Subject: Keyless handle for our server cabinet doors

Hello,

We build server cabinets, and colocation customers want each door opened by card. Our doors have no power supply. We need a self-powered electronic swing handle lock that replaces our keyed one, 12,000 a year, at about 65 euros each.

It must fit our door: a 25 x 150 mm cut-out, sheet 0.8 to 3.5 mm, no further holes. It turns our cam a quarter turn. The cam is 4 mm plate with an 8 mm square hole, centred 20 mm below the cut-out's top end. Its front lies 12 mm behind the door's outer face, and nothing fixed may reach it. Our door contact ends in a two-pole plug, 2.5 mm pitch. Outside, stay within 270 x 45 mm and 45 mm off the door when closed, and under 600 g.

Users hold an ISO 14443 card (13.56 MHz) to the front, see at once whether it is accepted, and have the handle free within 2.5 s. Our controller must also release it by radio. Locking is one push of at most 20 N. Without power it stays locked; a valid card and a USB-C power bank (plug body 12.35 x 6.5 mm) must then open it.

People pull hard on these: 200 N at the end of the locked handle, 120 N outward on the open one, 10 N m on the cam.

At five openings a day a battery should last two years. It may be reached only with the door open. The whole lock must be exchangeable with the rack running.

Use is indoors, up to 50 °C. Keep dust and draught out round the edge. Case plastics must be UL 94 V-0.

You can call on the usual trade suppliers: machining, sheet metal, extrusion, plastics, castings, powder metal, springs, electronics and finishing.

Regards,
Purchasing, cabinet division

The designer's answer:

**What the door and the hands ask for**

The cam's front lies only 12 mm behind the door's outer face, so battery, motor and electronics must sit in front of the door. There they share 45 mm of height with a handle that folds flush.

I size for more than the brief's loads: 250 N on the locked lever, 150 N outward on the raised one, 12 N m on the cam. Raised by 35°, the 119 mm lever ends about 98 mm from the turning axis, so 12 N m is about 122 N of hand force there.

The energy budget shapes the rest. A 3 V, 1.5 Ah cell holds 4.5 Wh. A reader left on at 0.5 W would empty it in 9 hours. The card reader therefore stays off until a button wakes it.

**Choices that fix the layout**

| Question | Chosen | Alternative | Why it loses |
|---|---|---|---|
| Where to hold the lever | Bolt at its far end, 118.5 mm from the hinge: 250 x 119.5 / 118.5 = 252 N | Bolt 20 mm from the hinge | 250 x 119.5 / 20 = 1,490 N on a small latch |
| Battery | One CR123A, 17 x 34.5 mm | Two AA cells, 14.5 x 50.5 mm | Side by side, 29 mm will not pass the 25 mm cut-out; end to end, 101 mm leaves 49 mm of its length, and latch and motor alone take 57 mm |
| Bolt drive | Gear motor with M4 lead screw | Solenoid | It needs current for as long as the bolt is held back; the screw's 3.6° lead angle holds unpowered |
| Card coil | Own small board, 4 mm behind the face | Printed on the main board | There it would lie 14 mm behind the face |
| Case | Glass-filled nylon | Die-cast zinc | Over 80 cm³ x 6.7 g/cm³ = over 530 g for the case alone, and metal shields coil and radio |

**Stacking 39 mm of height**

From the case's back, the cell takes 1 to 18 mm, the circuit board 20.4 to 22, the pocket floor 25.7 to 27.5 and the lever the rest, up to 38. The case stands 1 mm off the door.

Upward along the 240 mm come the USB socket, store capacitor, latch, motor, cell, spindle, card coil and button. The coil sits above the lever, so the metal does not cover it. A clear ring round the button shows the answer. The USB socket, lamps, reader, radio and bolt sensor aren't in the model yet.

**A bolt that the motor draws and the lever can push**

Drawing the bolt 4 mm takes 4 / 0.7 = 5.7 turns, or 1.1 s at 300 rpm unloaded. A magnet in the bolt lets a sensor stop the motor 0.3 mm short of each end.

The slider hooks the bolt directly when it draws it back. Toward the locked position it pushes through a coupling spring, so a lever pressed home can move the bolt while the motor stands still. The spring gives about 6 N fitted and 12 N after 4 mm. With a 25° ramp and some friction, closing takes about 10 N.

The nose overlaps the catch by 2.9 mm, or 2.6 mm with the motor stopped short. Its root is 6 x 4 mm: 252 N at 2.35 mm gives 592 / 16 = 37 MPa, well under zinc's yield near 220 MPa. The pull goes on into a 2 mm steel plate screwed to the housing, and spares the motor.

If power failed while the bolt is drawn, the lever could not latch until power returned. A 1 F capacitor on the circuit board therefore drives the bolt back out. It is kept at 2.5 V, where the motor runs slower and needs about 2 s. At 0.5 W / 3 V = 0.17 A that takes 0.34 C, and the capacitor falls to about 2.2 V. The controller draws the bolt only when the capacitor is full.

**The raised lever is the hard case**

A torsion spring lifts the lever 35°. Its heel then stops on the spindle's head only about 6 mm from the pin, so 150 N at the end becomes 150 x 120 / 6 = 3 kN there.

The same 18 N m bends the head. Its floor is about 3.2 mm thick over a 19 mm shoulder; without help from the cheeks that is 18,000 / (19 x 3.2² / 6) = 555 MPa. Zinc yields near 220 MPa, so the spindle is hardened alloy steel, good for 900 MPa or more. The lever can stay zinc: its two eyes offer 44 mm², or 68 MPa, and the lugs behind them, 9.8 mm wide together and 9.9 mm deep, bend at 18,000 / (9.8 x 9.9² / 6) = 112 MPa.

The 3 mm pin fails its sum: from mid-lug to mid-cheek, 1,500 N x 4.1 mm / 2.65 mm³ = 2,300 MPa, against some 1,000 MPa for its core. It must grow beyond 4 mm, in larger eyes.

The drive's lug stops on housing walls at a mean radius of 10.4 mm. 12 N m gives 1,150 N on about 18 mm² inside the lug's rounded corners, or 64 MPa. The moist nylon's strength at 50 °C has still to be set against that.

**Holding on to a door with one hole**

The back plate enters the cut-out with a 24.6 x 149.6 mm rim. Two 30 mm wide clamps lie across the cut-out's ends inside the door, each drawn by an M5 screw into a headed insert. On 3.5 mm sheet the screw heads end 10.9 mm behind the outer face, 1.1 mm short of the cam.

Foam seals the edge. Hard rails stop its squeeze from 1.5 to 1 mm.

**Pieces and processes at 12,000 a year**

| Piece | Material and process | What it asks of the shape |
|---|---|---|
| Cover, cap, housing, adapter, cell lid | PA6-GF30 V0, injection moulded | 2 mm main walls (lid 1.6 mm), 0.6° draft; the USB opening is two rim notches, so no slide |
| Light ring; button | PC; PC-ABS, moulded | Hidden flanges for gates |
| Lever | Zinc, die cast, eyes drilled, powder coated | Hollow shell, one slide |
| Latch bolt | Zinc, die cast, nickel plated | Draft, open window |
| Spindle | 42CrMo4, metal injection moulded, hardened | Draft, one slide |
| Drive | Sintered steel | Straight walls in steps |
| Hinge pin | 16MnCr5, cold headed, knurled, case hardened | Knurl at one end |
| Slider | Acetal, moulded, drilled, tapped | Solid blank |
| Clamps; press plate | S235; stainless 304, stamped | Flat blanks |
| Contacts; springs | Stainless 301, stamped; coiled or bent | Room to flex |
| Gasket | Foam, die cut | 3 mm webs |
| Two boards | FR4 | Outlines clear spindle, catch and coil-side bosses |

The price decides the lever and spindle: milling their crowned faces and slots from solid would cost machine time on every piece, while tools spread over 12,000 a year.

Bought in are the motor, switch, cell, store capacitor, headers, magnets, button pad, O-ring, inserts, screws, washers, contact socket, cable tie and pull ribbon.

**Building it from the housing outward**

1. Set the inserts. Join motor, slider, spring and bolt, lay them in the housing and screw the press plate over them.
2. Add the soldered boards, button and light ring, then cover and cap, screwed from behind.
3. Pin lever, spring and spindle together. Fit the O-ring and push the spindle in from the front with the bolt drawn.
4. Fit drive, adapter, gasket and contact socket, then cell and lid.
5. At the door, fit the clamps, then the cam under its washer.

**Check against the brief**

- **Cut-out, sheet range, no further holes:** met; the rim has 0.4 mm of play, the M5 thread engages 6.4 to 8 mm over the range, and the clamps go on from inside.
- **Cam:** met; 8 mm square, 20 mm below the cut-out's top end, shoulder 12 mm behind the outer face, 90° between stops.
- **Door contact:** to be confirmed; a two-pole socket of 2.5 mm pitch is tied to the case's back, but its series must match the plug.
- **Size:** met; 240 x 38 mm, 39 mm off the door.
- **Mass:** estimated at 440 g; to be weighed.
- **200 N locked, 120 N raised, 10 N m:** missed on the raised lever, where 120 N already bends the pin at about 1,900 MPa. With a thicker pin, all three are to be tested; the spindle's head and the stop walls are the other points to watch.
- **Card reading, visible answer, radio release:** to be tested; the coil's matching is trimmed on first samples, and listening for the controller must fit the sleep budget below.
- **Free within 2.5 s:** to be tested; the motor needs an estimated 1.4 s under load.
- **Closing push:** about 10 N worked out; to be tested.
- **Locked without power:** met with the bolt out, where the screw holds. If power fails while the bolt is drawn, the capacitor drives it out with 0.34 C of the 2.5 C it holds; this return stroke is to be tested. The cell keeps the capacitor full between openings, so charging takes nothing from the 2.5 s.
- **USB-C opening with a valid card:** to be tested; the 13 x 7.2 mm port takes the plug's body. An empty capacitor first fills at 0.2 A, which takes 2.5 / 0.2 = 12.5 s from plugging in; the ring then lights and the reader starts.
- **Two years per cell:** to be tested. Sleep takes 8.6 J a day, 10 µA allowed for keeping the capacitor full 2.6 J, and five openings, each 3.8 s at 0.5 W, about 9.5 J; 16,200 / 20.7 = 783 days against 730. The spare 7% must also cover self-discharge, so sleep current must be measured and, if need be, cut.
- **Cell reached only with the door open:** met; its lid faces the cut-out. A rod plate on the cam must leave that lid free.
- **Exchange with the rack running:** met; unplug the contact, turn a cam under 25 mm wide along the cut-out or take off a wider one or a rod plate, and undo two screws.
- **50 °C:** to be tested.
- **Dust and draught round the edge:** to be tested. The USB port and catch slot are unsealed, so the lock is only IP20.
- **V-0:** specified for the five case mouldings, whose grade must be shown to hold it at their thinnest walls, such as the 1.3 mm under the spindle's head; ring and button grades are to be confirmed.
- **65 euros:** not costed; suppliers' quotes must settle it. Plastics moulds without slides, near-net metal parts and a stock motor serve it.

One risk stays open: the bolt is sprung, with no deadlock. The catch's blind pocket and a wall round the USB socket are there to keep a wire from it. If blows or picking free it on samples, a deadlock must be added.

design.py (build123d, millimetres) builds the pieces and their assembly, and ends with product, the parts list, where each made piece names the folder of its shop programs. Its other words: bodies: what moves as one, the first standing still; joins: how the copies of a body hold; joints: a tree, each at 0 in the pose drawn; after: joints that move first; holds_by: the pair that keeps a setting, or hand, or load; flexible: thin and springy; stops: copies that meet at the end of a range; couples: gears, screws, belts and cables; followers: pushed along until they touch; springs: their two ends; cables: drawn only; order: each copy with the way it comes from, and how far; show: about six seconds of the product at work; stands: false if it is held, hung or bolted down; mounted: what a wall, door or bench holds; part_of: the larger machine; in_place: wound, tied or threaded where it sits; yearly: how many are made in a year; spec: the ratings, loads, sizes and flows of such a product; turn: leaves its place by turning; tools: tool points with their payload. Part 1 of 2:

FILE: design.py
"""Battery RFID swing handle for a cabinet door.

The handle's own axes: x across, y up from its lower end, z out from the door.
"""
import functools
import math

from build123d import *


# Shell: adapter plate, housing and front, one behind the other
LENGTH, WIDTH, HEIGHT = 240, 38, 38
HOUSING_Z, FRONT_Z = 12, 24  # the two seams
WALL, RIB, DRAFT, FLOOR_R = 2, 1.6, 0.6, 0.6
FLOOR_Z = HOUSING_Z + WALL
SEAM, RIM_R = 0.3, 0.5  # edge breaks at the seams
OVERHANG = 0.8  # of the front, at the lower end
BROW_Y, BROW_STEP = 225, 1  # the housing's top end is set back
CROWN_Y, ALONG_R, ACROSS_R = 116, 1300, 90
BEVEL, BEVEL_R = 3.6, 1.2
COVER_LIP_Y, CAP_LIP_Y, LIP_H = (25, 198), (209, 220), 1.2  # lips locate cover, cap and adapter on the housing

# Button, light ring and the band that runs round the shell
BUTTON_Y, BUTTON_D, BUTTON_PROUD = 205, 15, 0.3
RING_D, DISH_D, DISH_DEPTH, RING_RISE = 20, 27.4, 1.8, 0.9
BAND, GROOVE_DEPTH = 2.4, 0.3
SIGN_D, SIGN_LINE, SIGN_DEPTH = 7, 1, 0.4
RING_SEAT_Z, FLANGE, LAMP_R, PIPE = 30.4, 1.5, 9, (3, 2)
RING_Z, ARM_SPAN = RING_SEAT_Z - FLANGE, WIDTH - 2 * WALL - 0.4
BUTTON_FLANGE_D, BUTTON_FLANGE_Z = 17.8, RING_Z - 1.2

# Lever and spindle
PIVOT_Y, LEVER_W, LEVER_GAP, POCKET_GAP = 155.5, 26, 3, 0.4
LEVER_TIP, LEVER_CORNER, LEVER_EDGE, POCKET_EDGE = 35, 2.5, 0.4, 0.5
LEVER_TOP, HEAD_EDGE = PIVOT_Y - LEVER_GAP / 2, PIVOT_Y + LEVER_GAP / 2
LIFT, TURN = 35, 90
HINGE_Y, HINGE_Z = PIVOT_Y + 4, 31.2
PIN_D, PIN_L, PIN_HOLE, KNURL_D, KNURL_L = 3, 24, 3.1, 3.2, 2.4  # a solid pin, whose knurled end grips one cheek
POCKET_Z, WELL_Z, SKIRT_Z, LEVER_T = 27.5, 24.4, 28, 2.5
OVERPUSH = math.degrees((SKIRT_Z - POCKET_Z) / (HINGE_Y - LEVER_TIP))  # past flush, so that the bolt drops in
LUG_IN, LUG_OUT, EYE_R, NECK = 3.9, 8.8, 3.8, 5.1
SWING_CLEAR = 7  # the raised lever's sides stand this far in front of the hinge
JOURNAL_D, SHOULDER_D, SHOULDER_Z, THRUST_Z, END_PLAY = 12, 19, 22.5, 9.5, 0.3
FLATS, FLATS_PLAY, SPINDLE_END_Z, DRIVE_Z = 9.5, 0.06, 2.5, THRUST_Z - END_PLAY
CORD, GLAND_D, GLAND_DEPTH = 2, 15.2, 2.5  # O-ring 12 x 2
BEARING_D, BRACE_Z = SHOULDER_D + 0.6, 20
HUB_D, STOP_R, STOP_W, LUG_Z, DRIVE_HOLE_D = 17, 12, 3.2, WALL + 0.6, 4.3
SQUARE, SQUARE_L, HUB_Z = 8, 3.8, -13  # 8 mm square seat for the door's cam or rod plate, 4 thick, beyond the mounting screws' heads
DRIVE_END_Z = HUB_Z - SQUARE_L
TAP_D, TAP_DRILL, TAP_DEPTH, DRILL_DEPTH = 4, 3.3, 11, 20  # M4 in the spindle
DRIVE_SCREW_L, CAM_WASHER_D, CAM_WASHER_T, LOCK_WASHER_T = 30, 16, 1.2, 1.2

# Pop-out spring: 130 N mm folded, 65 raised
WIRE, COIL_R, COIL_PITCH, COIL_TURNS = 1.1, 3.35, 1.12, 5
FOOT_SLOPE, ARM_SLOPE, FOOT_L, ARM_L, PRELOAD = 11, 35, 8.8, 9, 70
COIL_ANGLE = 360 * COIL_TURNS + 180 + ARM_SLOPE - FOOT_SLOPE

# Latch and its drive, in a trough of the housing; ramps, bolt and lead screw are greased
TROUGH_W, TROUGH_Y, TROUGH_Z = 12.4, (35.6, 93.1), 3.8
AXIS_Z = (TROUGH_Z + FLOOR_Z) / 2
CATCH_Y, CATCH_W, CATCH_Z, CATCH_TIP_W, CATCH_RELIEF = (37.7, 42.5), 11.2, 5.7, 6.2, 0.8
SLOT_W, SLOT_Y = 12.4, (35.2, 43.4)  # centres the catch before the lever reaches its pocket
NOSE_Y, NOSE_W, NOSE_H, STROKE = 39.6, 6, 4, 4
RAMP_RUN, RAMP_RISE = 1.6, 3.4
BOLT_Y, BOLT_W, BOLT_END, WINDOW_W = (43.4, 59.8), 12, 1.8, 9.6
WINDOW_Y = BOLT_Y[0] + BOLT_END, BOLT_Y[1] - BOLT_END
SLIDE_GAP, POST_D, POST_SLOT_W = 0.15, 5.5, 6.1
BOLT_TOP = FLOOR_Z - SLIDE_GAP
SLIDER_W, SLIDER_L, SPIGOT_D, SPIGOT_L = WINDOW_W - 0.4, 3.5, 6.2, 4.5
SLIDER_Y = WINDOW_Y[1] - SLIDER_L  # the face that seats the spring
POST_Y = BOLT_Y[1] - POST_D / 2
SPRING_D, SPRING_WIRE, SPRING_COILS, SPRING_FREE = 7.8, 0.7, 4, 13.5
SPRING_L = SLIDER_Y - WINDOW_Y[0]
MOTOR_Y, MOTOR_W, MOTOR_H, GEARBOX_L, CAN_L, TERMINAL_X = 65.5, 12, 10, 9, 15, 4  # N20 gear motor
MOTOR_BACK = MOTOR_Y + GEARBOX_L + CAN_L
SHAFT_D, SHAFT_L, SHAFT_NECK, LEAD = 3, 15, 1.5, 0.7  # its shaft is an M4 lead screw
PLATE_W, PLATE_Y, PLATE_T, PLATE_R = 32, (43.4, 88), 2, 3
MAGNET_D, MAGNET_H, LEVER_MAGNET_Y = 3, 2, 80

# Boards and button
BOARD_Z, BOARD_T, BOARD_W, BOARD_Y = 20.4, 1.6, 32.4, (4.5, 236)
BOARD_TOP = BOARD_Z + BOARD_T
AERIAL_W, AERIAL_Y, AERIAL_CORNER, AERIAL_T = 29, (171.3, 192.6), 8.2, 1  # the card coil's board, close under the face
HEADERS, HEADER_H, HEADER_PITCH, HEADER_HOLE = [(4, 187), (-4, 181)], 9, 2.54, 1  # carry it; the first feeds the coil
AERIAL_Z = BOARD_TOP + HEADER_H
STORE_D, STORE_L, STORE_PITCH, STORE_LEAD, STORE_Y = 8, 13, 3.5, 2, 26  # capacitor that drives the bolt back out if power fails
SWITCH_H, SWITCH_BODY, CLICK = 5, 3.5, 0.25
PAD_D, PAD_H, BUTTON_PLAY, BUTTON_STROKE = 6, 2, 0.1, 1.1  # a rubber pad takes the stroke beyond the click
PAD_Z = BOARD_TOP + SWITCH_H + BUTTON_PLAY + PAD_H
USB_W, USB_H, USB_Z, USB_DEPTH = 13, 7.2, BOARD_TOP + 1.6, 5  # takes a USB-C plug's body of 12.35 x 6.5
USB_SHELL_W, USB_SHELL_H, BULKHEAD_Y = 9.3, 3.5, (4.5, 6.2)  # a wall closes round the socket
LEAD_WAY, LEAD_WAY_W, LEAD_WAY_L = (9.7, 40), 2.4, 4  # for the two leads of the door contact's socket
SOCKET_W, SOCKET_H, SOCKET_L, TIE_Y, TIE_W, TIE_T = 8, 5.5, 14, 60, 2.5, 1  # it is tied to a bridge on the adapter's back

# Cell
CELL_D, CELL_L, PIP_D, PIP_H, CELL_Z, BAY_Y = 17, 34.5, 5.6, 1.1, 9.5, (101, 143)  # IEC CR17345
CELL_Y, BAY_W, LID_Y = sum(BAY_Y) / 2, CELL_D + 0.6, (TROUGH_Y[1] + BAY_Y[0]) / 2
HATCH_Y = CELL_Y - CELL_L / 2 - 0.5, CELL_Y + CELL_L / 2 - PIP_H + 0.3  # with a notch for the pip, which keys the cell
LID_W, LID_END, HOOKS, HOOK_L, HOOK_Z = 21, HATCH_Y[1] - 0.2, (-7.4, 7.4), 1.7, WALL + 0.2
LID_INSERT_D, LID_INSERT_L, RETAINER_D, RETAINER_T = 4, 5, 6, 0.5
LID_SCREW_D, LID_SCREW_L, LID_THREAD, LID_WAIST_D = 3, 8, 4, 2.2  # captive M3 screw, kept in the lid by its washer
RIBBON_W, RIBBON_T = 12, 0.15
STRIP, CONTACT_W, TAB_W, TAB_L, CONTACT_R, TAB_SLOT = 0.2, 7, 6.2, 1.8, 1, (6.5, 1)
CONTACT_ROOT, CONTACT_LEAF, CONTACT_TIP, CONTACT_RISE, CONTACT_FLARE, CONTACT_FREE = 2.4, 9.2, 5.5, 22, 33, 7.5

# Door and fastenings
CUTOUT_W, CUTOUT_Y, CUTOUT_R, RIM_H, RIM_LOW = 25, (25.5, 175.5), 1.5, 2.5, 1.7  # rack door cut-out 25 x 150, and no other hole
SEAT_W, SEAT_L = 22, 6  # seats bear on the door beyond the cut-out's ends, opposite the clamps
GASKET_T, GASKET_W, GASKET_Y, GASKET_HOLE = 1.5, 32, (2, 238), 7.4
DOOR_GAP, DOOR_T, RAIL_W = 1, 2, 1.2  # rails and seats stop the gasket's squeeze at a third; doors of 0.8 to 3.5 fit
CLAMP_W, CLAMP_L, CLAMP_T, CLAMP_R, PEG_X, PEG_D, PEG_H = 30, 15, 3, 3, 8.5, 3, 5.5  # pegs keep a clamp from turning
CLAMP_Z, PEG_HOLE = -DOOR_GAP - DOOR_T, PEG_D + 0.4
BOSS_D, PILOT_D, CLEAR_D, SINK = 6.2, 2.4, 3.2, 2.6  # for tapping screws 2.9
INSERT_D, INSERT_L, INSERT_Z, INSERT_HEAD_D, INSERT_HEAD_H, MOUNT_BOSS_D = 6.4, 9.5, THRUST_Z, 8, 1, 12.4
MOUNT_D, MOUNT_L, MOUNT_THREAD, WAIST_D, MOUNT_INSET = 5, 25, 8, 3.6, 3.5  # captive M5 screw, kept by the clamp's thread; 1.5 N m
MOUNT_WASHER_D, MOUNT_WASHER_T = 8.8, 1.6


def pair(x, y):
    return [(-x, y), (x, y)]


MOUNTS = [(0, CUTOUT_Y[0] + MOUNT_INSET), (0, CUTOUT_Y[1] - MOUNT_INSET)]
SEATS = [(CUTOUT_Y[0] - SEAT_L, CUTOUT_Y[0]), (CUTOUT_Y[1], CUTOUT_Y[1] + SEAT_L)]
COVER_SCREWS, CAP_SCREWS = pair(10.5, 16) + pair(12, 172), pair(11.5, 220)
PLATE_SCREWS = pair(11, 49) + pair(11, 82.4)
ADAPTER_SCREWS = [(0, 12), (0, 222)]
BASE = (Align.CENTER, Align.CENTER, Align.MIN)
TOP = (Align.CENTER, Align.CENTER, Align.MAX)


def sin(angle):
    return math.sin(math.radians(angle))


def cos(angle):
    return math.cos(math.radians(angle))


def polar(r, angle):
    return Vector(r * cos(angle), r * sin(angle))


def drafted(sketch, z0, z1, mode=Mode.ADD, angle=DRAFT):
    """The sketch, full size on z0, drawn with draft to z1."""
    root = Plane((0, 0, z0), z_dir=(0, 0, z1 - z0))
    for face in sketch.faces():
        prism = Solid.extrude(face.translate((0, 0, z0), transform=True), (0, 0, z1 - z0))
        add(prism.draft(prism.faces().filter_by(Axis.Z, reverse=True), root, angle), mode=mode)


def block(width, ys, z0, z1, r=0, xs=(0,), mode=Mode.ADD, angle=DRAFT):
    """A drafted pad or pocket between two heights y."""
    with BuildSketch() as plan:
        with Locations([(x, sum(ys) / 2) for x in xs]):
            RectangleRounded(width, ys[1] - ys[0], r) if r else Rectangle(width, ys[1] - ys[0])
    drafted(plan.sketch, z0, z1, mode, angle)


def boss(points, d, z0, z1, mode=Mode.ADD, angle=DRAFT):
    """Drafted round bosses or bores."""
    with BuildSketch() as plan:
        with Locations(points):
            Circle(d / 2)
    drafted(plan.sketch, z0, z1, mode, angle)


def holes(points, d, z0, z1):
    with Locations([(x, y, min(z0, z1)) for x, y in points]):
        Cylinder(d / 2, abs(z1 - z0), align=BASE, mode=Mode.SUBTRACT)


def grown(ys, by):
    return ys[0] - by, ys[1] + by


def span(y, length):
    return y - length / 2, y + length / 2


def oval(inset=0, start=0):
    """The shell's outline."""
    with BuildSketch() as plan:
        with Locations((0, (start + LENGTH) / 2)):
            SlotOverall(LENGTH - start - 2 * inset, WIDTH - 2 * inset, rotation=90)
    return plan.sketch


def brow():
    """The housing's outline, with its set-back top end."""
    with BuildSketch() as plan:
        add(oval(0, OVERHANG))
        split(bisect_by=Plane.XZ.offset(-BROW_Y), keep=Keep.TOP)
        add(split(Pos(Y=-BROW_STEP) * oval(), Plane.XZ.offset(-BROW_Y), Keep.BOTTOM, Mode.PRIVATE))
    return plan.sketch


def sector(r0, r1, start, end):
    with BuildSketch() as plan:
        with BuildLine():
            CenterArc((0, 0), r0, start, end - start)
            CenterArc((0, 0), r1, start, end - start)
            for angle in (start, end):
                Line(polar(r0, angle), polar(r1, angle))
        make_face()
    return plan.sketch


def band_grooves(z0, z1):
    with BuildSketch() as plan:
        with Locations(pair(WIDTH / 2 + 2 - GROOVE_DEPTH, BUTTON_Y)):
            Rectangle(4, BAND)
    drafted(plan.sketch, z0, z1, Mode.SUBTRACT)


def crown(depth=0):
    """All that lies behind the face, lowered by depth. The face is crowned along and across."""
    x, y = WIDTH, 0.6 * LENGTH
    sag = {-1: 1, 0: -1, 1: 1}
    poles = [[(i * x, CROWN_Y + j * y, HEIGHT - depth - sag[i] * x**2 / (2 * ACROSS_R) - sag[j] * y**2 / (2 * ALONG_R)) for j in sag] for i in sag]
    return Solid.extrude(Face.make_bezier_surface(poles), (0, 0, -2 * HEIGHT))


def face_z(y):
    return HEIGHT - (y - CROWN_Y) ** 2 / (2 * ALONG_R)


DISH_PLANE = Plane(Pos(0, BUTTON_Y, face_z(BUTTON_Y)) * Rot(X=-math.degrees((BUTTON_Y - CROWN_Y) / ALONG_R)))


def dish(depth=0):
    """The shallow cone round the button, square to the face."""
    slope = DISH_DEPTH / (DISH_D - RING_D) * 2
    with BuildPart() as cone:
        with Locations(DISH_PLANE.offset(-DISH_DEPTH - slope - depth)):
            Cone(RING_D / 2 - 1, RING_D / 2 + 5, 6 * slope, align=BASE, rotation=(0, 0, 90))
    return cone.part


@functools.cache
def skin(inset=0):
    """The crowned and bevelled front, or the room under it."""
    with BuildPart() as body:
        drafted(oval(inset), FRONT_Z, HEIGHT + 1)
        add(crown(inset), mode=Mode.INTERSECT)
        chamfer(body.faces().filter_by(GeomType.BEZIER).edges(), BEVEL - 0.6 * inset)
        if not inset:
            bevel = body.faces().filter_by(GeomType.BSPLINE)
            fillet([e for e in bevel.edges() if e.length > 2 * BEVEL], BEVEL_R)
        add(dish(inset), mode=Mode.SUBTRACT)
    return body.part


def front_shell(screws):
    """What cover and cap share: wall, the ring's seat and screw bosses."""
    with BuildPart() as shell:
        boss([(0, BUTTON_Y)], RING_D + 2 * RIB + 0.3, HEIGHT, RING_SEAT_Z)
        boss(screws, BOSS_D, HEIGHT, BOARD_TOP)
        add(skin(WALL / 2), mode=Mode.INTERSECT)
        boss(screws, BOSS_D - 0.2, FRONT_Z + 1, BOARD_TOP)
        add(skin() - skin(WALL))
        for x, y in screws:
            boss([(x, y)], PILOT_D + 0.1, BOARD_TOP, face_z(y) - 2.2, Mode.SUBTRACT)
        boss([(0, BUTTON_Y)], RING_D + 0.3, HEIGHT, FRONT_Z, Mode.SUBTRACT)
    return shell.part


def cover_zone():
    with BuildPart() as zone:
        block(2 * WIDTH, (-5, BUTTON_Y - BAND / 2), FRONT_Z - 6, HEIGHT + 2)
    return zone.part


def cap_zone():
    with BuildPart() as zone:
        block(2 * WIDTH, (BUTTON_Y + BAND / 2, LENGTH + 5), FRONT_Z - 6, HEIGHT + 2)
    return zone.part


def pocket(more=0):
    """Outline of the lever and its round head, with room round them."""
    with BuildSketch() as plan:
        with Locations((0, PIVOT_Y)):
            Circle(LEVER_W / 2 + more)
            Rectangle(LEVER_W + 2 * more, PIVOT_Y - LEVER_TIP + more, align=(Align.CENTER, Align.MAX))
        fillet(plan.vertices().group_by(Axis.Y)[0], LEVER_CORNER + more)
    return plan.sketch


def usb_port(side, mode=Mode.SUBTRACT):
    """A notch in the rim of the cover (1) or of the housing (-1)."""
    block(USB_W, (-WIDTH, USB_DEPTH), FRONT_Z - side * 0.1, USB_Z + side * USB_H / 2, mode=mode, angle=3)


def bulkhead():
    """The wall that shuts the USB port off from the inside."""
    with BuildSketch() as plan:
        add(oval(WALL / 2, OVERHANG))
        split(bisect_by=Plane.XZ.offset(-BULKHEAD_Y[1]), keep=Keep.TOP)
        Rectangle(USB_W - 3, 2 * BULKHEAD_Y[0], mode=Mode.SUBTRACT)
    return plan.sketch


def lips(ys, more=0, mode=Mode.ADD):
    x = WIDTH / 2 - WALL + 0.5
    block(1 + 2 * more, grown(ys, more), FRONT_Z, FRONT_Z + LIP_H + more, xs=(-x, x), mode=mode)


def make_cover():
    axis = [(0, PIVOT_Y)]
    with BuildPart() as cover:
        drafted(pocket(POCKET_GAP + RIB + 0.2), HEIGHT, POCKET_Z - 1.8)
        drafted(bulkhead(), HEIGHT, FRONT_Z)
        add(skin(WALL / 2), mode=Mode.INTERSECT)
        add(front_shell(COVER_SCREWS))
        add(cover_zone(), mode=Mode.INTERSECT)
        boss(axis, LEVER_W + 2 * (POCKET_GAP + RIB) - 0.1, POCKET_Z, WELL_Z - RIB)
        drafted(pocket(POCKET_GAP + 0.1), HEIGHT, POCKET_Z, Mode.SUBTRACT)
        face = cover.faces().filter_by(GeomType.BEZIER).sort_by(SortBy.AREA)[-1]
        fillet(face.inner_wires()[0].edges(), POCKET_EDGE)
        boss(axis, LEVER_W + 2 * POCKET_GAP - 0.08, POCKET_Z, WELL_Z - END_PLAY, Mode.SUBTRACT)  # well for the spindle's head
        holes(axis, BEARING_D, WELL_Z, WELL_Z - RIB)
        block(SLOT_W, SLOT_Y, POCKET_Z, FRONT_Z, 0.8, mode=Mode.SUBTRACT)  # slot for the catch, and its lead-in
        block(SLOT_W + 2, (SLOT_Y[0] - 0.2, SLOT_Y[1] + 0.6), POCKET_Z, POCKET_Z - 1.2, mode=Mode.SUBTRACT, angle=45)
        lips(COVER_LIP_Y, 0.15, Mode.SUBTRACT)
        usb_port(1)
        block(USB_W + 0.4, (USB_DEPTH, BULKHEAD_Y[1] - 0.15), FRONT_Z, BOARD_TOP + 0.1)  # the wall goes on down to the board
        block(USB_SHELL_W, grown(BULKHEAD_Y, 0.5), BOARD_TOP, BOARD_TOP + USB_SHELL_H, mode=Mode.SUBTRACT)
    return cover.part


def make_cap():
    with BuildPart() as cap:
        add(front_shell(CAP_SCREWS))
        add(cap_zone(), mode=Mode.INTERSECT)
        lips(CAP_LIP_Y, 0.15, Mode.SUBTRACT)
    return cap.part

def make_housing():
    axis, insert_top = [(0, PIVOT_Y)], INSERT_Z + INSERT_L
    with BuildPart() as housing:
        drafted(brow(), FRONT_Z, HOUSING_Z)
        chamfer(housing.faces().sort_by(Axis.Z)[-1].edges(), SEAM / 2)
        band_grooves(HOUSING_Z, FRONT_Z)
        drafted(Pos(Y=-BROW_STEP) * oval(WALL, OVERHANG + BROW_STEP), FRONT_Z, FLOOR_Z, Mode.SUBTRACT)
        fillet(housing.faces().filter_by(Plane.XY).sort_by(Axis.Z)[1].edges(), FLOOR_R)
        lips(COVER_LIP_Y)
        lips(CAP_LIP_Y)
        drafted(oval(WALL + 0.1, OVERHANG) - oval(WALL + 1.3, OVERHANG), HOUSING_Z, HOUSING_Z - LIP_H)
        # Toward the board
        drafted(bulkhead(), FLOOR_Z, FRONT_Z)
        drafted(offset(board_outline(), 0.15, mode=Mode.PRIVATE), BOARD_Z, FRONT_Z, Mode.SUBTRACT, -DRAFT)
        boss(COVER_SCREWS + CAP_SCREWS, BOSS_D, FLOOR_Z, BOARD_Z)
        boss(axis, BEARING_D, FLOOR_Z, SHOULDER_Z)
        block(2.6, (BAY_Y[1] - 8, BUTTON_Y - 10), FLOOR_Z, BRACE_Z, xs=(-8.6, 8.6))  # braces for the spindle's bearing
        for y in (PIVOT_Y - 3.5, PIVOT_Y + 3.5):
            block(WIDTH - WALL, span(y, 2.6), FLOOR_Z, BRACE_Z)
        boss(MOUNTS, MOUNT_BOSS_D, FLOOR_Z, insert_top - INSERT_HEAD_H)
        block(5, (BAY_Y[1], MOUNTS[1][1]), FLOOR_Z, insert_top - INSERT_HEAD_H)
        boss([(0, BUTTON_Y)], BUTTON_D, FLOOR_Z, BOARD_Z)  # backs the board under the button's legs
        boss([(0, BUTTON_Y)], BUTTON_D - 2 * RIB, BOARD_Z, FLOOR_Z, Mode.SUBTRACT)
        # Toward the door
        boss(MOUNTS, MOUNT_BOSS_D, HOUSING_Z, WALL)
        for y in grown(CUTOUT_Y, 1.6):  # feet over the adapter's seats
            block(SEAT_W - 4, span(y, 3.2), HOUSING_Z, WALL, 1)
        boss(axis, 2 * STOP_R + 0.8, WALL, THRUST_Z, Mode.SUBTRACT)  # room for the drive's lug
        block(TROUGH_W + 2 * WALL, (TROUGH_Y[0] - RIB, BAY_Y[0]), HOUSING_Z, WALL, 2)
        for x, y in PLATE_SCREWS:
            block(7.4, (y - BOSS_D / 2, y + BOSS_D / 2), HOUSING_Z, TROUGH_Z, 2.4, [x - math.copysign(0.6, x)])
        block(BAY_W + 2 * RIB + 0.4, grown(BAY_Y, RIB + 0.2), HOUSING_Z, WALL, 1)
        block(8, (TROUGH_Y[1] + RIB, BAY_Y[0] - RIB), WALL, HOUSING_Z, xs=(-8, 8), mode=Mode.SUBTRACT)  # cored beside the lid's insert
        boss(ADAPTER_SCREWS, BOSS_D, HOUSING_Z, WALL + SINK)
        boss(axis, BEARING_D, HOUSING_Z, THRUST_Z)
        block(5, (BAY_Y[1], MOUNTS[1][1]), HOUSING_Z, THRUST_Z)
        x = STOP_R - STOP_W / 2
        block(STOP_W, (BAY_Y[1] - 3, PIVOT_Y + 0.05), HOUSING_Z, WALL, xs=(-x, x))  # the ends of these walls stop the drive
        block(6.2, (PIVOT_Y - 4.2, PIVOT_Y - 0.7), HOUSING_Z, WALL, xs=(-13.2, 13.2))  # feet, which stand over the door's sheet
        # Cell bay
        with Locations((0, CELL_Y, CELL_Z)):
            add(roof(BAY_W / 2 + RIB, BAY_Y[1] - BAY_Y[0] + 2 * RIB))
        block(BAY_W + 0.16, BAY_Y, WALL, CELL_Z, mode=Mode.SUBTRACT)
        with Locations((0, CELL_Y, CELL_Z)):
            add(roof(BAY_W / 2, BAY_Y[1] - BAY_Y[0] - 0.16), mode=Mode.SUBTRACT)
        for side in (1, -1):  # the contacts come through the roof, and their backs rest against it
            block(CONTACT_W + 1, span(CELL_Y + side * (CONTACT_Y - 2.45), 5), CELL_Z + 7, BOARD_Z, mode=Mode.SUBTRACT)
        block(2 * WALL, span(CELL_Y, RIBBON_W + 1), WALL, WALL + RIBBON_T, xs=(-BAY_W / 2 - 1,), mode=Mode.SUBTRACT)  # grips the ribbon
        # Trough, with the ribs that hold the motor and stop the bolt
        block(TROUGH_W + 0.2, TROUGH_Y, FLOOR_Z, TROUGH_Z, 0.6, mode=Mode.SUBTRACT)
        block(3, (BOLT_Y[1] + STROKE - 0.05, MOTOR_Y - 0.05), TROUGH_Z, FLOOR_Z - 1, xs=(-5.2, 5.2))
        block(2, (MOTOR_BACK + 0.05, MOTOR_BACK + 1.5), TROUGH_Z, FLOOR_Z - 1, xs=(-5.8, 5.8))
        block(1.3, (SLIDER_Y - 3, SLIDER_Y), TROUGH_Z, TROUGH_Z + 2.2, xs=(-3.9, 3.9))  # the slider's stops
        # Holes
        boss(axis, JOURNAL_D + 0.25, SHOULDER_Z, THRUST_Z, Mode.SUBTRACT)
        holes(axis, GLAND_D, SHOULDER_Z, SHOULDER_Z - GLAND_DEPTH)
        boss(axis, GLAND_D + 0.6, SHOULDER_Z, SHOULDER_Z - 0.7, Mode.SUBTRACT, angle=30)  # lead-in for the O-ring
        boss(COVER_SCREWS + CAP_SCREWS, CLEAR_D + 0.2, BOARD_Z, HOUSING_Z, Mode.SUBTRACT)
        boss(PLATE_SCREWS, PILOT_D + 0.1, FLOOR_Z, TROUGH_Z + 1.5, Mode.SUBTRACT)
        boss(ADAPTER_SCREWS, PILOT_D + 0.1, WALL, FLOOR_Z - 1.2, Mode.SUBTRACT)
        boss([(0, LID_Y)], LID_INSERT_D, WALL, HOUSING_Z, Mode.SUBTRACT)
        boss(MOUNTS, INSERT_D, insert_top - INSERT_HEAD_H, INSERT_Z, Mode.SUBTRACT)  # the screw draws the insert's head onto the boss
        boss(MOUNTS, MOUNT_D + 0.5, WALL, INSERT_Z, Mode.SUBTRACT)
        lead_way(FLOOR_Z, HOUSING_Z)
        usb_port(-1)
    return housing.part


def lead_way(z0, z1):
    x, y = LEAD_WAY
    block(LEAD_WAY_W, span(y, LEAD_WAY_L), z0, z1, 1, [x], Mode.SUBTRACT)


def roof(r, length):
    """Half a cylinder along y, its ends drafted."""
    with BuildPart() as half:
        Cylinder(r, length, rotation=(90, 0, 0))
        block(3 * r, (-length / 2, length / 2), 0, r + 1, mode=Mode.INTERSECT)
    return half.part


def make_adapter():
    rim = grown(CUTOUT_Y, -0.2)
    with BuildPart() as adapter:
        drafted(oval(0, OVERHANG), HOUSING_Z, 0)
        fillet(adapter.faces().sort_by(Axis.Z)[-1].edges(), RIM_R)
        band_grooves(0, HOUSING_Z)
        drafted(oval(WALL, OVERHANG), HOUSING_Z, WALL, Mode.SUBTRACT)
        fillet(adapter.faces().filter_by(Plane.XY).sort_by(Axis.Z)[1].edges(), FLOOR_R)
        block(CUTOUT_W - 0.4, rim, 0, -RIM_H, CUTOUT_R)  # enters the door's cut-out
        block(CUTOUT_W - 3, grown(rim, -1.3), -RIM_H, 0, 0.5, mode=Mode.SUBTRACT)
        for (_, y), seat in zip(MOUNTS, SEATS):
            block(WIDTH, span(y, CLAMP_L + 1), -RIM_H, -RIM_LOW, mode=Mode.SUBTRACT)  # stays under the clamp on the thinnest door
            block(SEAT_W, grown(seat, 0.3), 0, -DOOR_GAP, 1)
            boss(pair(PEG_X, y), PEG_D, 0, -PEG_H)
        x = (GASKET_W + RAIL_W) / 2 + 0.3
        block(RAIL_W, (WIDTH / 2, LENGTH - WIDTH / 2), 0, -DOOR_GAP, xs=(-x, x))  # rails that bear on the door
        boss(ADAPTER_SCREWS, BOSS_D + 2 * RIB + 0.4, WALL, WALL + SINK)
        holes(ADAPTER_SCREWS, BOSS_D + 0.4, 0, SINK)
        holes(ADAPTER_SCREWS + [(0, LID_Y)], CLEAR_D, 0, WALL + SINK)
        holes([(0, LID_Y)], RETAINER_D + 0.4, 0, RETAINER_T)
        holes(MOUNTS, MOUNT_D + 0.5, -RIM_H, WALL)
        holes([(0, PIVOT_Y)], HUB_D + 0.6, 0, WALL)
        block(BAY_W + 0.2, HATCH_Y, 0, WALL, 0.5, mode=Mode.SUBTRACT)
        block(CONTACT_W, span(HATCH_Y[1], 2 * PIP_H + 0.4), 0, WALL, 0.5, mode=Mode.SUBTRACT)
        with BuildSketch():  # the cell's plus and minus
            with Locations((7, BAY_Y[0]), (7, BAY_Y[1])):
                Rectangle(4, 1)
            with Locations((7, BAY_Y[1])):
                Rectangle(1, 4)
        extrude(amount=SIGN_DEPTH, mode=Mode.SUBTRACT)
        lead_way(0, WALL)
        block(SOCKET_W + 4, span(TIE_Y, TIE_W + 0.7), 0, WALL, 0.5, mode=Mode.SUBTRACT)
        block(SOCKET_W, span(TIE_Y, 8), 0, -RIB, 0.5)
    return adapter.part


def make_clamp():  # lies across an end of the cut-out, inside the door
    with BuildPart() as clamp:
        with BuildSketch():
            RectangleRounded(CLAMP_W, CLAMP_L, CLAMP_R)
        extrude(amount=CLAMP_T)
        holes([(0, 0)], MOUNT_D, 0, CLAMP_T)
        holes(pair(PEG_X, 0), PEG_HOLE, 0, CLAMP_T)
    return clamp.part


def make_cell_lid():
    with BuildPart() as lid:
        block(LID_W, (LID_Y - 4, LID_END), 0, -RIB, 1)
        block(CONTACT_W + 2, span(LID_END, 5), 0, -RIB, 1)  # covers the pip's notch
        block(2, (LID_END - 1.5, LID_END), 0, HOOK_Z + 1.2, xs=HOOKS)
        block(1.8, (LID_END - 1, LID_END + HOOK_L), HOOK_Z, HOOK_Z + 1.2, xs=HOOKS)  # hooks behind the adapter's floor
        for y in (CELL_Y - 10, CELL_Y + 10):  # saddles under the cell
            block(12, (y - 0.5, y + 0.5), 0, 2.8)
        with Locations((0, CELL_Y, CELL_Z)):
            Cylinder(CELL_D / 2 + 0.1, 24, rotation=(90, 0, 0), mode=Mode.SUBTRACT)
        holes([(0, LID_Y)], CLEAR_D, -RIB, 0)
    return lid.part


GASKET_WINDOW = grown(CUTOUT_Y, SEAT_L + 0.6)


def make_gasket():  # at its free thickness
    with BuildPart() as gasket:
        with BuildSketch():
            with Locations((0, sum(GASKET_Y) / 2)):
                SlotOverall(GASKET_Y[1] - GASKET_Y[0], GASKET_W, rotation=90)
            with Locations((0, sum(GASKET_WINDOW) / 2)):
                RectangleRounded(CUTOUT_W, GASKET_WINDOW[1] - GASKET_WINDOW[0], CUTOUT_R, mode=Mode.SUBTRACT)
            with Locations(ADAPTER_SCREWS):
                Circle(GASKET_HOLE / 2, mode=Mode.SUBTRACT)
        extrude(amount=-GASKET_T)
    return gasket.part


LAMPS = [(0, BUTTON_Y - LAMP_R), (0, BUTTON_Y + LAMP_R)]


def make_light_ring():
    centre = [(0, BUTTON_Y)]
    with BuildPart() as arms:
        block(2 * WIDTH, span(BUTTON_Y, BAND), FRONT_Z, HEIGHT)
        add(skin(), mode=Mode.INTERSECT)
        block(ARM_SPAN, span(BUTTON_Y, 2 * BAND), FRONT_Z, RING_Z, mode=Mode.SUBTRACT)
    with BuildPart() as ring:
        boss(centre, RING_D, RING_Z, HEIGHT)
        split(bisect_by=DISH_PLANE.offset(RING_RISE - DISH_DEPTH), keep=Keep.BOTTOM)
        fillet(ring.faces().sort_by(Axis.Z)[-1].edges(), 1.3)
        boss(centre, RING_D + 2 * RIB, RING_Z, RING_SEAT_Z)
        add(arms.part)
        for _, y in LAMPS:  # light pipes down to the lamps
            block(PIPE[0], span(y, PIPE[1]), RING_Z, BOARD_TOP + 1.6, 0.4)
        boss(centre, BUTTON_D + 0.4, RING_Z, HEIGHT, Mode.SUBTRACT)
    return ring.part


def make_button():
    centre, face = [(0, BUTTON_Y)], DISH_PLANE.offset(BUTTON_PROUD)
    with BuildPart() as hollow:
        boss(centre, BUTTON_D - 3, BUTTON_FLANGE_Z, HEIGHT)
        split(bisect_by=face.offset(-1.8), keep=Keep.BOTTOM)
    with BuildPart() as button:
        boss(centre, BUTTON_D, RING_Z, HEIGHT)
        split(bisect_by=face, keep=Keep.BOTTOM)
        fillet(button.faces().sort_by(Axis.Z)[-1].edges(), 0.5)
        boss(centre, BUTTON_FLANGE_D, BUTTON_FLANGE_Z, RING_Z)  # flange, keyed to the light pipes
        for _, y in LAMPS:
            block(PIPE[0] + 0.4, span(y, PIPE[1] + 0.6), RING_Z, BUTTON_FLANGE_Z, mode=Mode.SUBTRACT)
        add(hollow.part, mode=Mode.SUBTRACT)
        block(PAD_D, span(BUTTON_Y, 1.2), face_z(BUTTON_Y) - 1, PAD_Z)  # a cross that carries the pad
        block(1.2, span(BUTTON_Y, PAD_D), face_z(BUTTON_Y) - 1, PAD_Z)
        for angle in (60, 180, 300):  # three legs stop on the board
            drafted(Pos(0, BUTTON_Y) * sector(BUTTON_D / 2 - 1.4, BUTTON_D / 2, angle - 10, angle + 10), BUTTON_FLANGE_Z, BOARD_TOP + BUTTON_STROKE)
        with BuildSketch(face):  # power sign
            r = (SIGN_D - SIGN_LINE) / 2
            SlotArc(Edge.make_circle(r, start_angle=130, end_angle=50), SIGN_LINE)
            with Locations((0, r * 0.8)):
                SlotOverall(r + SIGN_LINE / 2, SIGN_LINE, rotation=90)
        extrude(amount=-SIGN_DEPTH, mode=Mode.SUBTRACT)
    return button.part


# Side views of the hinge, about its pin: along the handle, and out from the door
HINGE = Plane.YZ.shift_origin((0, HINGE_Y, HINGE_Z))
ROOF_EDGE, ROOF_UNDER, HEAD_FLOOR = HEAD_EDGE - HINGE_Y, EYE_R + 0.3, -NECK - 0.3


def folded(along, out):
    """Where a point of the raised lever lies when it is folded."""
    return Vector(along, out).rotate(Axis.Z, LIFT)


HEEL_SLOPE = 90 + LIFT - 5  # the face from notch to heel stops on the top of the spindle's roof, far from the pin
NOTCH = folded(ROOF_EDGE - 0.14, EYE_R)
HEEL = NOTCH + polar((LEVER_TOP - HINGE_Y - NOTCH.X) / cos(HEEL_SLOPE), HEEL_SLOPE)
LUG_TOP = HEIGHT - 2 - HINGE_Z


def lug_profile():
    with BuildSketch() as side:
        with BuildLine():
            eye = CenterArc((0, 0), EYE_R, -70, 160 + LIFT)
            Polyline(eye @ 1, NOTCH, HEEL, (HEEL.X, LUG_TOP), (-45, LUG_TOP), (-45, LUG_TOP - 1), (-24, -1.5), (-12.5, -3), (-10, -NECK), (-2, -NECK), eye @ 0)
        make_face()
        fillet(side.vertices().sort_by_distance(NOTCH)[0], 0.6)
    return side.sketch


def catch_window():
    """The pocket for the bolt's nose. It is blind, so that no wire can push the nose back."""
    with BuildPart() as window:
        with BuildSketch(Plane.XZ.offset(-BOLT_Y[0])):
            with Locations((0, BOLT_TOP - NOSE_H - 0.2)):
                RectangleRounded(NOSE_W + 1.2, NOSE_H + 1.2, 0.4, align=(Align.CENTER, Align.MIN))
        extrude(amount=BOLT_Y[0] - NOSE_Y + 0.4, taper=1)
    return window.part


def lever_casting():
    with BuildPart() as lugs:
        extrude(HINGE * lug_profile(), LUG_OUT + 1, both=True)
        block(2 * LUG_OUT, (LEVER_TOP - 50, HINGE_Y + 10), HEIGHT - 1, WELL_Z, mode=Mode.INTERSECT)
        block(2 * LUG_IN, (LEVER_TOP - 50, HINGE_Y + 10), WELL_Z, HEIGHT, mode=Mode.SUBTRACT)
        with BuildSketch(HINGE):  # web on which the spring's arm presses
            seat = polar(COIL_R + WIRE / 2, 90 + ARM_SLOPE)
            tip, end = seat - polar(ARM_L - 1, ARM_SLOPE), seat - polar(ARM_L + 0.4, ARM_SLOPE)
            Polygon(HEEL, (HEEL.X, LUG_TOP), (end.X - 1.1, LUG_TOP), (end.X - 1, end.Y), end, tip, NOTCH + polar(0.8, HEEL_SLOPE), align=None)
        extrude(amount=LUG_IN + 0.5, both=True)
    with BuildPart() as catch:  # its tapered end finds the slot and is the ramp for the bolt
        block(CATCH_W + 0.6, grown(CATCH_Y, 0.27), HEIGHT - 3.5, CATCH_Z + RAMP_RISE)
        with BuildSketch(Plane.XY.offset(CATCH_Z), mode=Mode.PRIVATE) as end:
            with Locations((0, CATCH_Y[0] + CATCH_RELIEF)):
                Rectangle(CATCH_TIP_W, CATCH_Y[1] - CATCH_Y[0] - CATCH_RELIEF - RAMP_RUN, align=(Align.CENTER, Align.MIN))
        loft([catch.faces().sort_by(Axis.Z)[0], end.sketch.moved(Pos(Z=CATCH_Z - end.sketch.center().Z)).face()], ruled=True)
        add(catch_window(), mode=Mode.SUBTRACT)
        block(CATCH_W, (LEVER_TIP + 1, CATCH_Y[0]), HEIGHT - 3.5, SKIRT_Z)  # joins it to the lever's end wall
    with BuildPart() as hollow:
        block(LEVER_W - 2 * WALL, (LEVER_TIP + WALL, HINGE_Y), SKIRT_Z - 1, HEIGHT, 1)
        add(crown(LEVER_T), mode=Mode.INTERSECT)
        fillet(hollow.faces().filter_by(GeomType.BEZIER).edges(), 0.6)
    with BuildPart() as lever:
        with BuildSketch() as plan:
            add(pocket())
            split(bisect_by=Plane.XZ.offset(-LEVER_TOP), keep=Keep.TOP)
        drafted(plan.sketch, HEIGHT, SKIRT_Z)
        add(crown(), mode=Mode.INTERSECT)
        fillet(lever.faces().filter_by(GeomType.BEZIER).edges(), LEVER_EDGE)
        add(hollow.part, mode=Mode.SUBTRACT)
        with BuildSketch(HINGE):  # the sides pass over the face when the raised lever turns
            Polygon(folded(-25, SWING_CLEAR), folded(-25, -9), folded(5, -9), folded(5, SWING_CLEAR), align=None)
        extrude(amount=LEVER_W, both=True, mode=Mode.SUBTRACT)
        add([lugs.part, catch.part])
        boss([(0, LEVER_MAGNET_Y)], MAGNET_D + 2.4, HEIGHT - 1.5, SKIRT_Z)
        holes([(0, LEVER_MAGNET_Y)], MAGNET_D + 0.1, SKIRT_Z, SKIRT_Z + MAGNET_H)
    return lever.part


def make_lever():
    with BuildPart() as lever:
        add(lever_casting())
        with Locations(HINGE):
            Cylinder(PIN_HOLE / 2, LEVER_W, mode=Mode.SUBTRACT)
    return lever.part


def flats(more=0):
    """The spindle's end, and the drive's socket."""
    with BuildSketch() as plan:
        with Locations((0, PIVOT_Y)):
            Rectangle(FLATS + more, FLATS + more)
            Circle((JOURNAL_D - 0.4 + more) / 2, mode=Mode.INTERSECT)
    return plan.sketch


def hinge_room():
    """What the slide clears out of the spindle's head: the slot under the roof, and the lever's seat."""
    with BuildPart() as room:
        with BuildSketch(Plane.XZ.offset(LEVER_W - HINGE_Y - ROOF_UNDER)):
            with Locations((0, HINGE_Z + (ROOF_UNDER + HEAD_FLOOR) / 2)):
                RectangleRounded(2 * LUG_OUT + 0.8, ROOF_UNDER - HEAD_FLOOR + 0.5, 0.8)
        extrude(amount=-LEVER_W, taper=DRAFT)
    return room.part

def spindle_blank():
    axis = [(0, PIVOT_Y)]
    with BuildPart() as spindle:
        boss(axis, LEVER_W + 0.1, WELL_Z, HEIGHT)
        add(crown(), mode=Mode.INTERSECT)
        with BuildSketch(HINGE):  # cheeks, under the lever
            knee = folded(-2.6, SWING_CLEAR - 0.4)
            foot = knee - polar((knee.Y - HEAD_FLOOR) / sin(LIFT), LIFT)
            Polygon((ROOF_EDGE + 0.08, 9), (-25, 9), (-25, foot.Y), foot, knee, (ROOF_EDGE, knee.Y), align=None)
        extrude(amount=LEVER_W, both=True, mode=Mode.SUBTRACT)
        fillet(spindle.faces().filter_by(GeomType.BEZIER).edges(), LEVER_EDGE)
        add(hinge_room(), mode=Mode.SUBTRACT)
        boss(axis, SHOULDER_D, WELL_Z, SHOULDER_Z)
        boss(axis, JOURNAL_D, SHOULDER_Z, THRUST_Z)
        fillet(spindle.faces().filter_by(Plane.XY).sort_by(Axis.Z)[1].inner_wires()[0].edges(), 0.5)
        drafted(flats(), THRUST_Z, SPINDLE_END_Z)
    return spindle.part


def make_spindle():
    with BuildPart() as spindle:
        add(spindle_blank())
        with Locations(HINGE):
            Cylinder(PIN_HOLE / 2, 2 * LEVER_W, mode=Mode.SUBTRACT)
        holes([(0, PIVOT_Y)], TAP_D, SPINDLE_END_Z, SPINDLE_END_Z + TAP_DEPTH)
        holes([(0, PIVOT_Y)], TAP_DRILL, SPINDLE_END_Z, SPINDLE_END_Z + DRILL_DEPTH)
        with Locations((0, PIVOT_Y, SPINDLE_END_Z + DRILL_DEPTH)):
            Cone(TAP_DRILL / 2, 0, TAP_DRILL / 2 * math.tan(math.radians(31)), align=BASE, mode=Mode.SUBTRACT)
    return spindle.part


def drive_plan():
    """The hub and its lug, which has half a turn less its own width to run in."""
    with BuildSketch() as plan:
        with Locations((0, PIVOT_Y)):
            Circle(HUB_D / 2)
            add(sector(HUB_D / 2 - 1, STOP_R, 0, 180 - TURN))
        fillet(plan.vertices(), 0.4)
    return plan.sketch


def make_drive():
    with BuildPart() as drive:
        with Locations((0, PIVOT_Y, DRIVE_Z)):
            Cylinder(HUB_D / 2, DRIVE_Z - HUB_Z, align=TOP)
        extrude(Pos(Z=DRIVE_Z) * drive_plan(), LUG_Z - DRIVE_Z)
        with BuildSketch(Plane.XY.offset(DRIVE_END_Z)):
            with Locations((0, PIVOT_Y)):
                RectangleRounded(SQUARE, SQUARE, 0.6)
        extrude(amount=SPINDLE_END_Z - DRIVE_END_Z)
        fillet(drive.faces().filter_by(Plane.XY).sort_by(Axis.Z)[1].inner_wires()[0].edges(), 0.5)
        extrude(Pos(Z=DRIVE_Z) * flats(FLATS_PLAY), SPINDLE_END_Z - DRIVE_Z, mode=Mode.SUBTRACT)
        holes([(0, PIVOT_Y)], DRIVE_HOLE_D, DRIVE_END_Z, SPINDLE_END_Z)
    return drive.part


def make_bolt():
    bottom, nose_z = TROUGH_Z + SLIDE_GAP, BOLT_TOP - NOSE_H
    with BuildPart() as bolt:
        block(NOSE_W, (NOSE_Y, BOLT_Y[0] + 1), BOLT_TOP, nose_z)
        top = bolt.faces().sort_by(Axis.Z)[-1]
        chamfer(top.edges().sort_by(Axis.Y)[0], RAMP_RUN, RAMP_RISE, reference=top)  # lead-in for the catch
        block(BOLT_W, BOLT_Y, BOLT_TOP, bottom, 0.6)
        boss([(0, POST_Y)], POST_D, BOLT_TOP, BOARD_Z - 0.6)
        block(WINDOW_W + 0.2, (WINDOW_Y[0] + 1.3, WINDOW_Y[1] + 0.05), bottom, BOLT_TOP + 0.4, 0.3, mode=Mode.SUBTRACT)
        block(SPRING_D + 0.5, (WINDOW_Y[0] - 0.05, WINDOW_Y[0] + 3), bottom, BOLT_TOP, mode=Mode.SUBTRACT)  # the spring's seat
        block(TAP_D + 1, (WINDOW_Y[1] - 1, BOLT_Y[1] + 1), bottom, AXIS_Z + TAP_D / 2 + 0.5, mode=Mode.SUBTRACT)
        holes([(0, POST_Y)], MAGNET_D + 0.1, BOARD_Z - 0.6, BOARD_Z - 0.6 - MAGNET_H)
    return bolt.part


def slider_blank():
    with BuildPart() as slider:
        block(SLIDER_W, span(0, SLIDER_W), 0, -SLIDER_L, 0.4)
        boss([(0, 0)], SPIGOT_D, 0, SPIGOT_L)
        chamfer(slider.faces().sort_by(Axis.Z)[-1].edges(), 0.3)
    return slider.part


def make_slider():  # a square nut, with a spigot that centres the spring clear of the lead screw
    with BuildPart() as slider:
        add(slider_blank())
        holes([(0, 0)], TAP_D, -SLIDER_L, SPIGOT_L)
    return slider.part


PIN_PROFILE = [(0, -PIN_L / 2), (PIN_D / 2 - 0.3, -PIN_L / 2), (PIN_D / 2, 0.5 - PIN_L / 2), (PIN_D / 2, PIN_L / 2 - KNURL_L - 0.3),
               (KNURL_D / 2, PIN_L / 2 - KNURL_L), (KNURL_D / 2, PIN_L / 2 - 0.3), (KNURL_D / 2 - 0.3, PIN_L / 2), (0, PIN_L / 2)]


def make_hinge_pin():
    with BuildPart() as pin:
        with BuildSketch(Plane.XZ):
            Polygon(PIN_PROFILE, align=None)
        revolve(axis=Axis.Z)
    return pin.part


def make_press_plate():
    with BuildPart() as plate:
        with BuildSketch():
            with Locations((0, sum(PLATE_Y) / 2)):
                RectangleRounded(PLATE_W, PLATE_Y[1] - PLATE_Y[0], PLATE_R)
            with Locations(PLATE_SCREWS):
                Circle(CLEAR_D / 2, mode=Mode.SUBTRACT)
            with Locations((0, POST_Y + STROKE / 2)):  # for the bolt's magnet
                SlotCenterToCenter(STROKE, POST_SLOT_W, rotation=90, mode=Mode.SUBTRACT)
        extrude(amount=PLATE_T)
    return plate.part


CONTACT_KNEE = Vector(CONTACT_ROOT, STRIP / 2) + polar(CONTACT_LEAF, CONTACT_RISE)
CONTACT_Y = CELL_L / 2 + CONTACT_KNEE.Y + STRIP / 2 - 0.14  # from the cell's middle to a contact's back


def make_contact():  # x runs from its shoulder on the board toward its tip
    with BuildPart() as contact:
        with BuildSketch(Plane.XZ):
            with BuildLine():
                FilletPolyline((-TAB_L, STRIP / 2), (CONTACT_ROOT, STRIP / 2), CONTACT_KNEE, CONTACT_KNEE + polar(CONTACT_TIP, -CONTACT_FLARE), radius=CONTACT_R + STRIP / 2)
            trace(line_width=STRIP)
        extrude(amount=CONTACT_W / 2, both=True)
        with Locations([(-TAB_L / 2, side * (CONTACT_W + TAB_W) / 2) for side in (1, -1)]):  # leaves the solder tab
            Box(TAB_L, CONTACT_W, 2, mode=Mode.SUBTRACT)
    return contact.part


CONTACT_HOLES = [(0, CELL_Y + side * (CONTACT_Y - STRIP / 2)) for side in (1, -1)]
MOTOR_PADS = pair(TERMINAL_X, MOTOR_BACK + 5)
DOOR_PADS = [(LEAD_WAY[0], y) for y in span(LEAD_WAY[1], 2.6)]
HEADER_PINS = [(x + side * HEADER_PITCH / 2, y) for x, y in HEADERS for side in (-1, 1)]
STORE_PINS = [(STORE_L / 2 + STORE_LEAD, y) for y in span(STORE_Y, STORE_PITCH)]


def board_outline():
    with BuildSketch() as plan:
        with Locations((0, sum(BOARD_Y) / 2 - 0.5)):
            SlotOverall(BOARD_Y[1] - BOARD_Y[0] + 1, BOARD_W, rotation=90)
        split(bisect_by=Plane.XZ.offset(-BOARD_Y[0]), keep=Keep.BOTTOM)  # the USB socket's edge
        with Locations((0, PIVOT_Y)):
            Circle(BEARING_D / 2 + 0.4, mode=Mode.SUBTRACT)
        with Locations((0, sum(SLOT_Y) / 2)):
            RectangleRounded(SLOT_W + 1, SLOT_Y[1] - SLOT_Y[0], 1, mode=Mode.SUBTRACT)
    return plan.sketch


def make_board():
    with BuildPart() as board:
        extrude(board_outline(), BOARD_T)
        holes(COVER_SCREWS + CAP_SCREWS, CLEAR_D, 0, BOARD_T)
        holes(HEADER_PINS + STORE_PINS, HEADER_HOLE, 0, BOARD_T)
        with BuildSketch():
            with Locations(CONTACT_HOLES):
                SlotOverall(*TAB_SLOT)
        extrude(amount=BOARD_T, mode=Mode.SUBTRACT)
    return board.part


def aerial_outline():
    with BuildSketch() as plan:
        with Locations((0, sum(AERIAL_Y) / 2)):
            Rectangle(AERIAL_W, AERIAL_Y[1] - AERIAL_Y[0])
        chamfer(plan.vertices().group_by(Axis.Y)[0], AERIAL_CORNER)  # clears the cover's bosses
    return plan.sketch


def make_aerial():
    with BuildPart() as aerial:
        extrude(aerial_outline(), AERIAL_T)
        holes(HEADER_PINS, HEADER_HOLE, 0, AERIAL_T)
    return aerial.part


FOOT_TIP = polar(COIL_R, FOOT_SLOPE - 90) - polar(FOOT_L, FOOT_SLOPE)
ARM_TIP = polar(COIL_R, ARM_SLOPE + 90) - polar(ARM_L, ARM_SLOPE)
COIL_END = COIL_PITCH * COIL_ANGLE / 720


def make_pop_spring():  # coils about z
    with BuildPart() as spring:
        with BuildLine() as wire:
            coil = Edge.make_helix(COIL_PITCH, 2 * COIL_END, COIL_R, center=(0, 0, -COIL_END)).rotate(Axis.Z, FOOT_SLOPE - 90)
            add(coil)
            TangentArc(coil @ 0, FOOT_TIP - (0, 0, COIL_END), tangent=-(coil % 0))
            TangentArc(coil @ 1, ARM_TIP + (0, 0, COIL_END), tangent=coil % 1)
        path = wire.wire()
        with BuildSketch(Plane(path @ 0, z_dir=path % 0)):
            Circle(WIRE / 2)
        sweep(path=path)
    return spring.part


def make_bolt_spring():
    with BuildPart() as spring:
        Cylinder(SPRING_D / 2, SPRING_L, align=BASE)
        Cylinder(SPRING_D / 2 - SPRING_WIRE, SPRING_L, align=BASE, mode=Mode.SUBTRACT)
    return spring.part


# Bought parts

def make_motor():
    end = -GEARBOX_L - CAN_L
    with BuildPart() as motor:
        Box(MOTOR_W, MOTOR_H, 1.5, align=TOP)  # the gearbox's plates, posts and middle gear
        with Locations((0, 0, 1 - GEARBOX_L)):
            Box(MOTOR_W, MOTOR_H, 1, align=TOP)
        with Locations([(side * (MOTOR_W / 2 - 1.1), side * (1.1 - MOTOR_H / 2), -0.5) for side in (1, -1)]):
            Cylinder(1, GEARBOX_L - 1, align=TOP)
        with Locations((-1.8, -1.8, 0.8 - GEARBOX_L)):
            Cylinder(2.9, 3.2, align=BASE)
        Cylinder(2, 0.8, align=BASE)
        holes([(0, 0)], SHAFT_D + 0.06, -2, 2)
        holes(pair(4.5, 0), 1.6, -2, 2)
        with BuildSketch(Plane.XY.offset(-GEARBOX_L)):
            Circle(MOTOR_W / 2)
            Rectangle(MOTOR_W + 1, MOTOR_H, mode=Mode.INTERSECT)
        extrude(amount=-CAN_L)
        with Locations((0, 0, end)):
            Cylinder(2.5, 1, align=TOP)
            with Locations(pair(TERMINAL_X, 0)):
                Box(0.4, 1.8, 3, align=TOP)
    return motor.part


def make_motor_shaft():
    with BuildPart() as shaft:
        with Locations((0, 0, SHAFT_L)):
            Cylinder(TAP_D / 2, SHAFT_L - SHAFT_NECK, align=TOP)
        chamfer(shaft.edges().filter_by(GeomType.CIRCLE), 0.4)
        with BuildSketch(Plane.XY.offset(-4.5)):
            Circle(3.3)
            with PolarLocations(3.4, 22):
                Rectangle(0.9, 0.5)
        extrude(amount=2.8)
        with Locations((0, 0, -3)):
            Cylinder(SHAFT_D / 2, SHAFT_L, align=BASE)
    return shaft.part


def make_switch():
    with BuildPart() as body:
        Box(6, 6, SWITCH_BODY, align=BASE)
        holes([(0, 0)], 3.7, 2.2, SWITCH_BODY)
        with GridLocations(7.4, 4.5, 2, 2):
            Box(1.6, 0.7, 0.3, align=BASE)
    return body.part


def make_switch_plunger():
    with BuildPart() as plunger:
        with Locations((0, 0, SWITCH_H)):
            Cylinder(1.75, 2.3, align=TOP)
    return plunger.part


def make_cell():
    with BuildPart() as cell:
        Cylinder(CELL_D / 2, CELL_L - PIP_H, align=BASE)
        fillet(cell.edges().filter_by(GeomType.CIRCLE), 0.6)
        Cylinder(PIP_D / 2, CELL_L, align=BASE)
    return cell.part


def make_ribbon():  # runs round the cell, and its loose end lies under the lid
    r, foot, tail = (CELL_D + RIBBON_T) / 2 + 0.05, WALL + RIBBON_T / 2, 0.5
    with BuildPart() as ribbon:
        with BuildSketch(Plane.XZ):
            with BuildLine():
                FilletPolyline((-r - 7, foot), (-r, foot), (-r, CELL_Z), radius=0.5)
                CenterArc((0, CELL_Z), r, 0, 180)
                FilletPolyline((r, CELL_Z), (r, tail), (-r, tail), radius=2)
            trace(line_width=RIBBON_T)
        extrude(amount=RIBBON_W / 2, both=True)
    return ribbon.part


def make_header():
    with BuildPart() as header:
        with Locations((0, 0, HEADER_PITCH / 2), (0, 0, HEADER_H - HEADER_PITCH / 2)):
            Box(2 * HEADER_PITCH, HEADER_PITCH, HEADER_PITCH)
        with Locations([(x, y, -2.5) for x, y in pair(HEADER_PITCH / 2, 0)]):
            Box(0.64, 0.64, HEADER_H + 4.5, align=BASE)
    return header.part
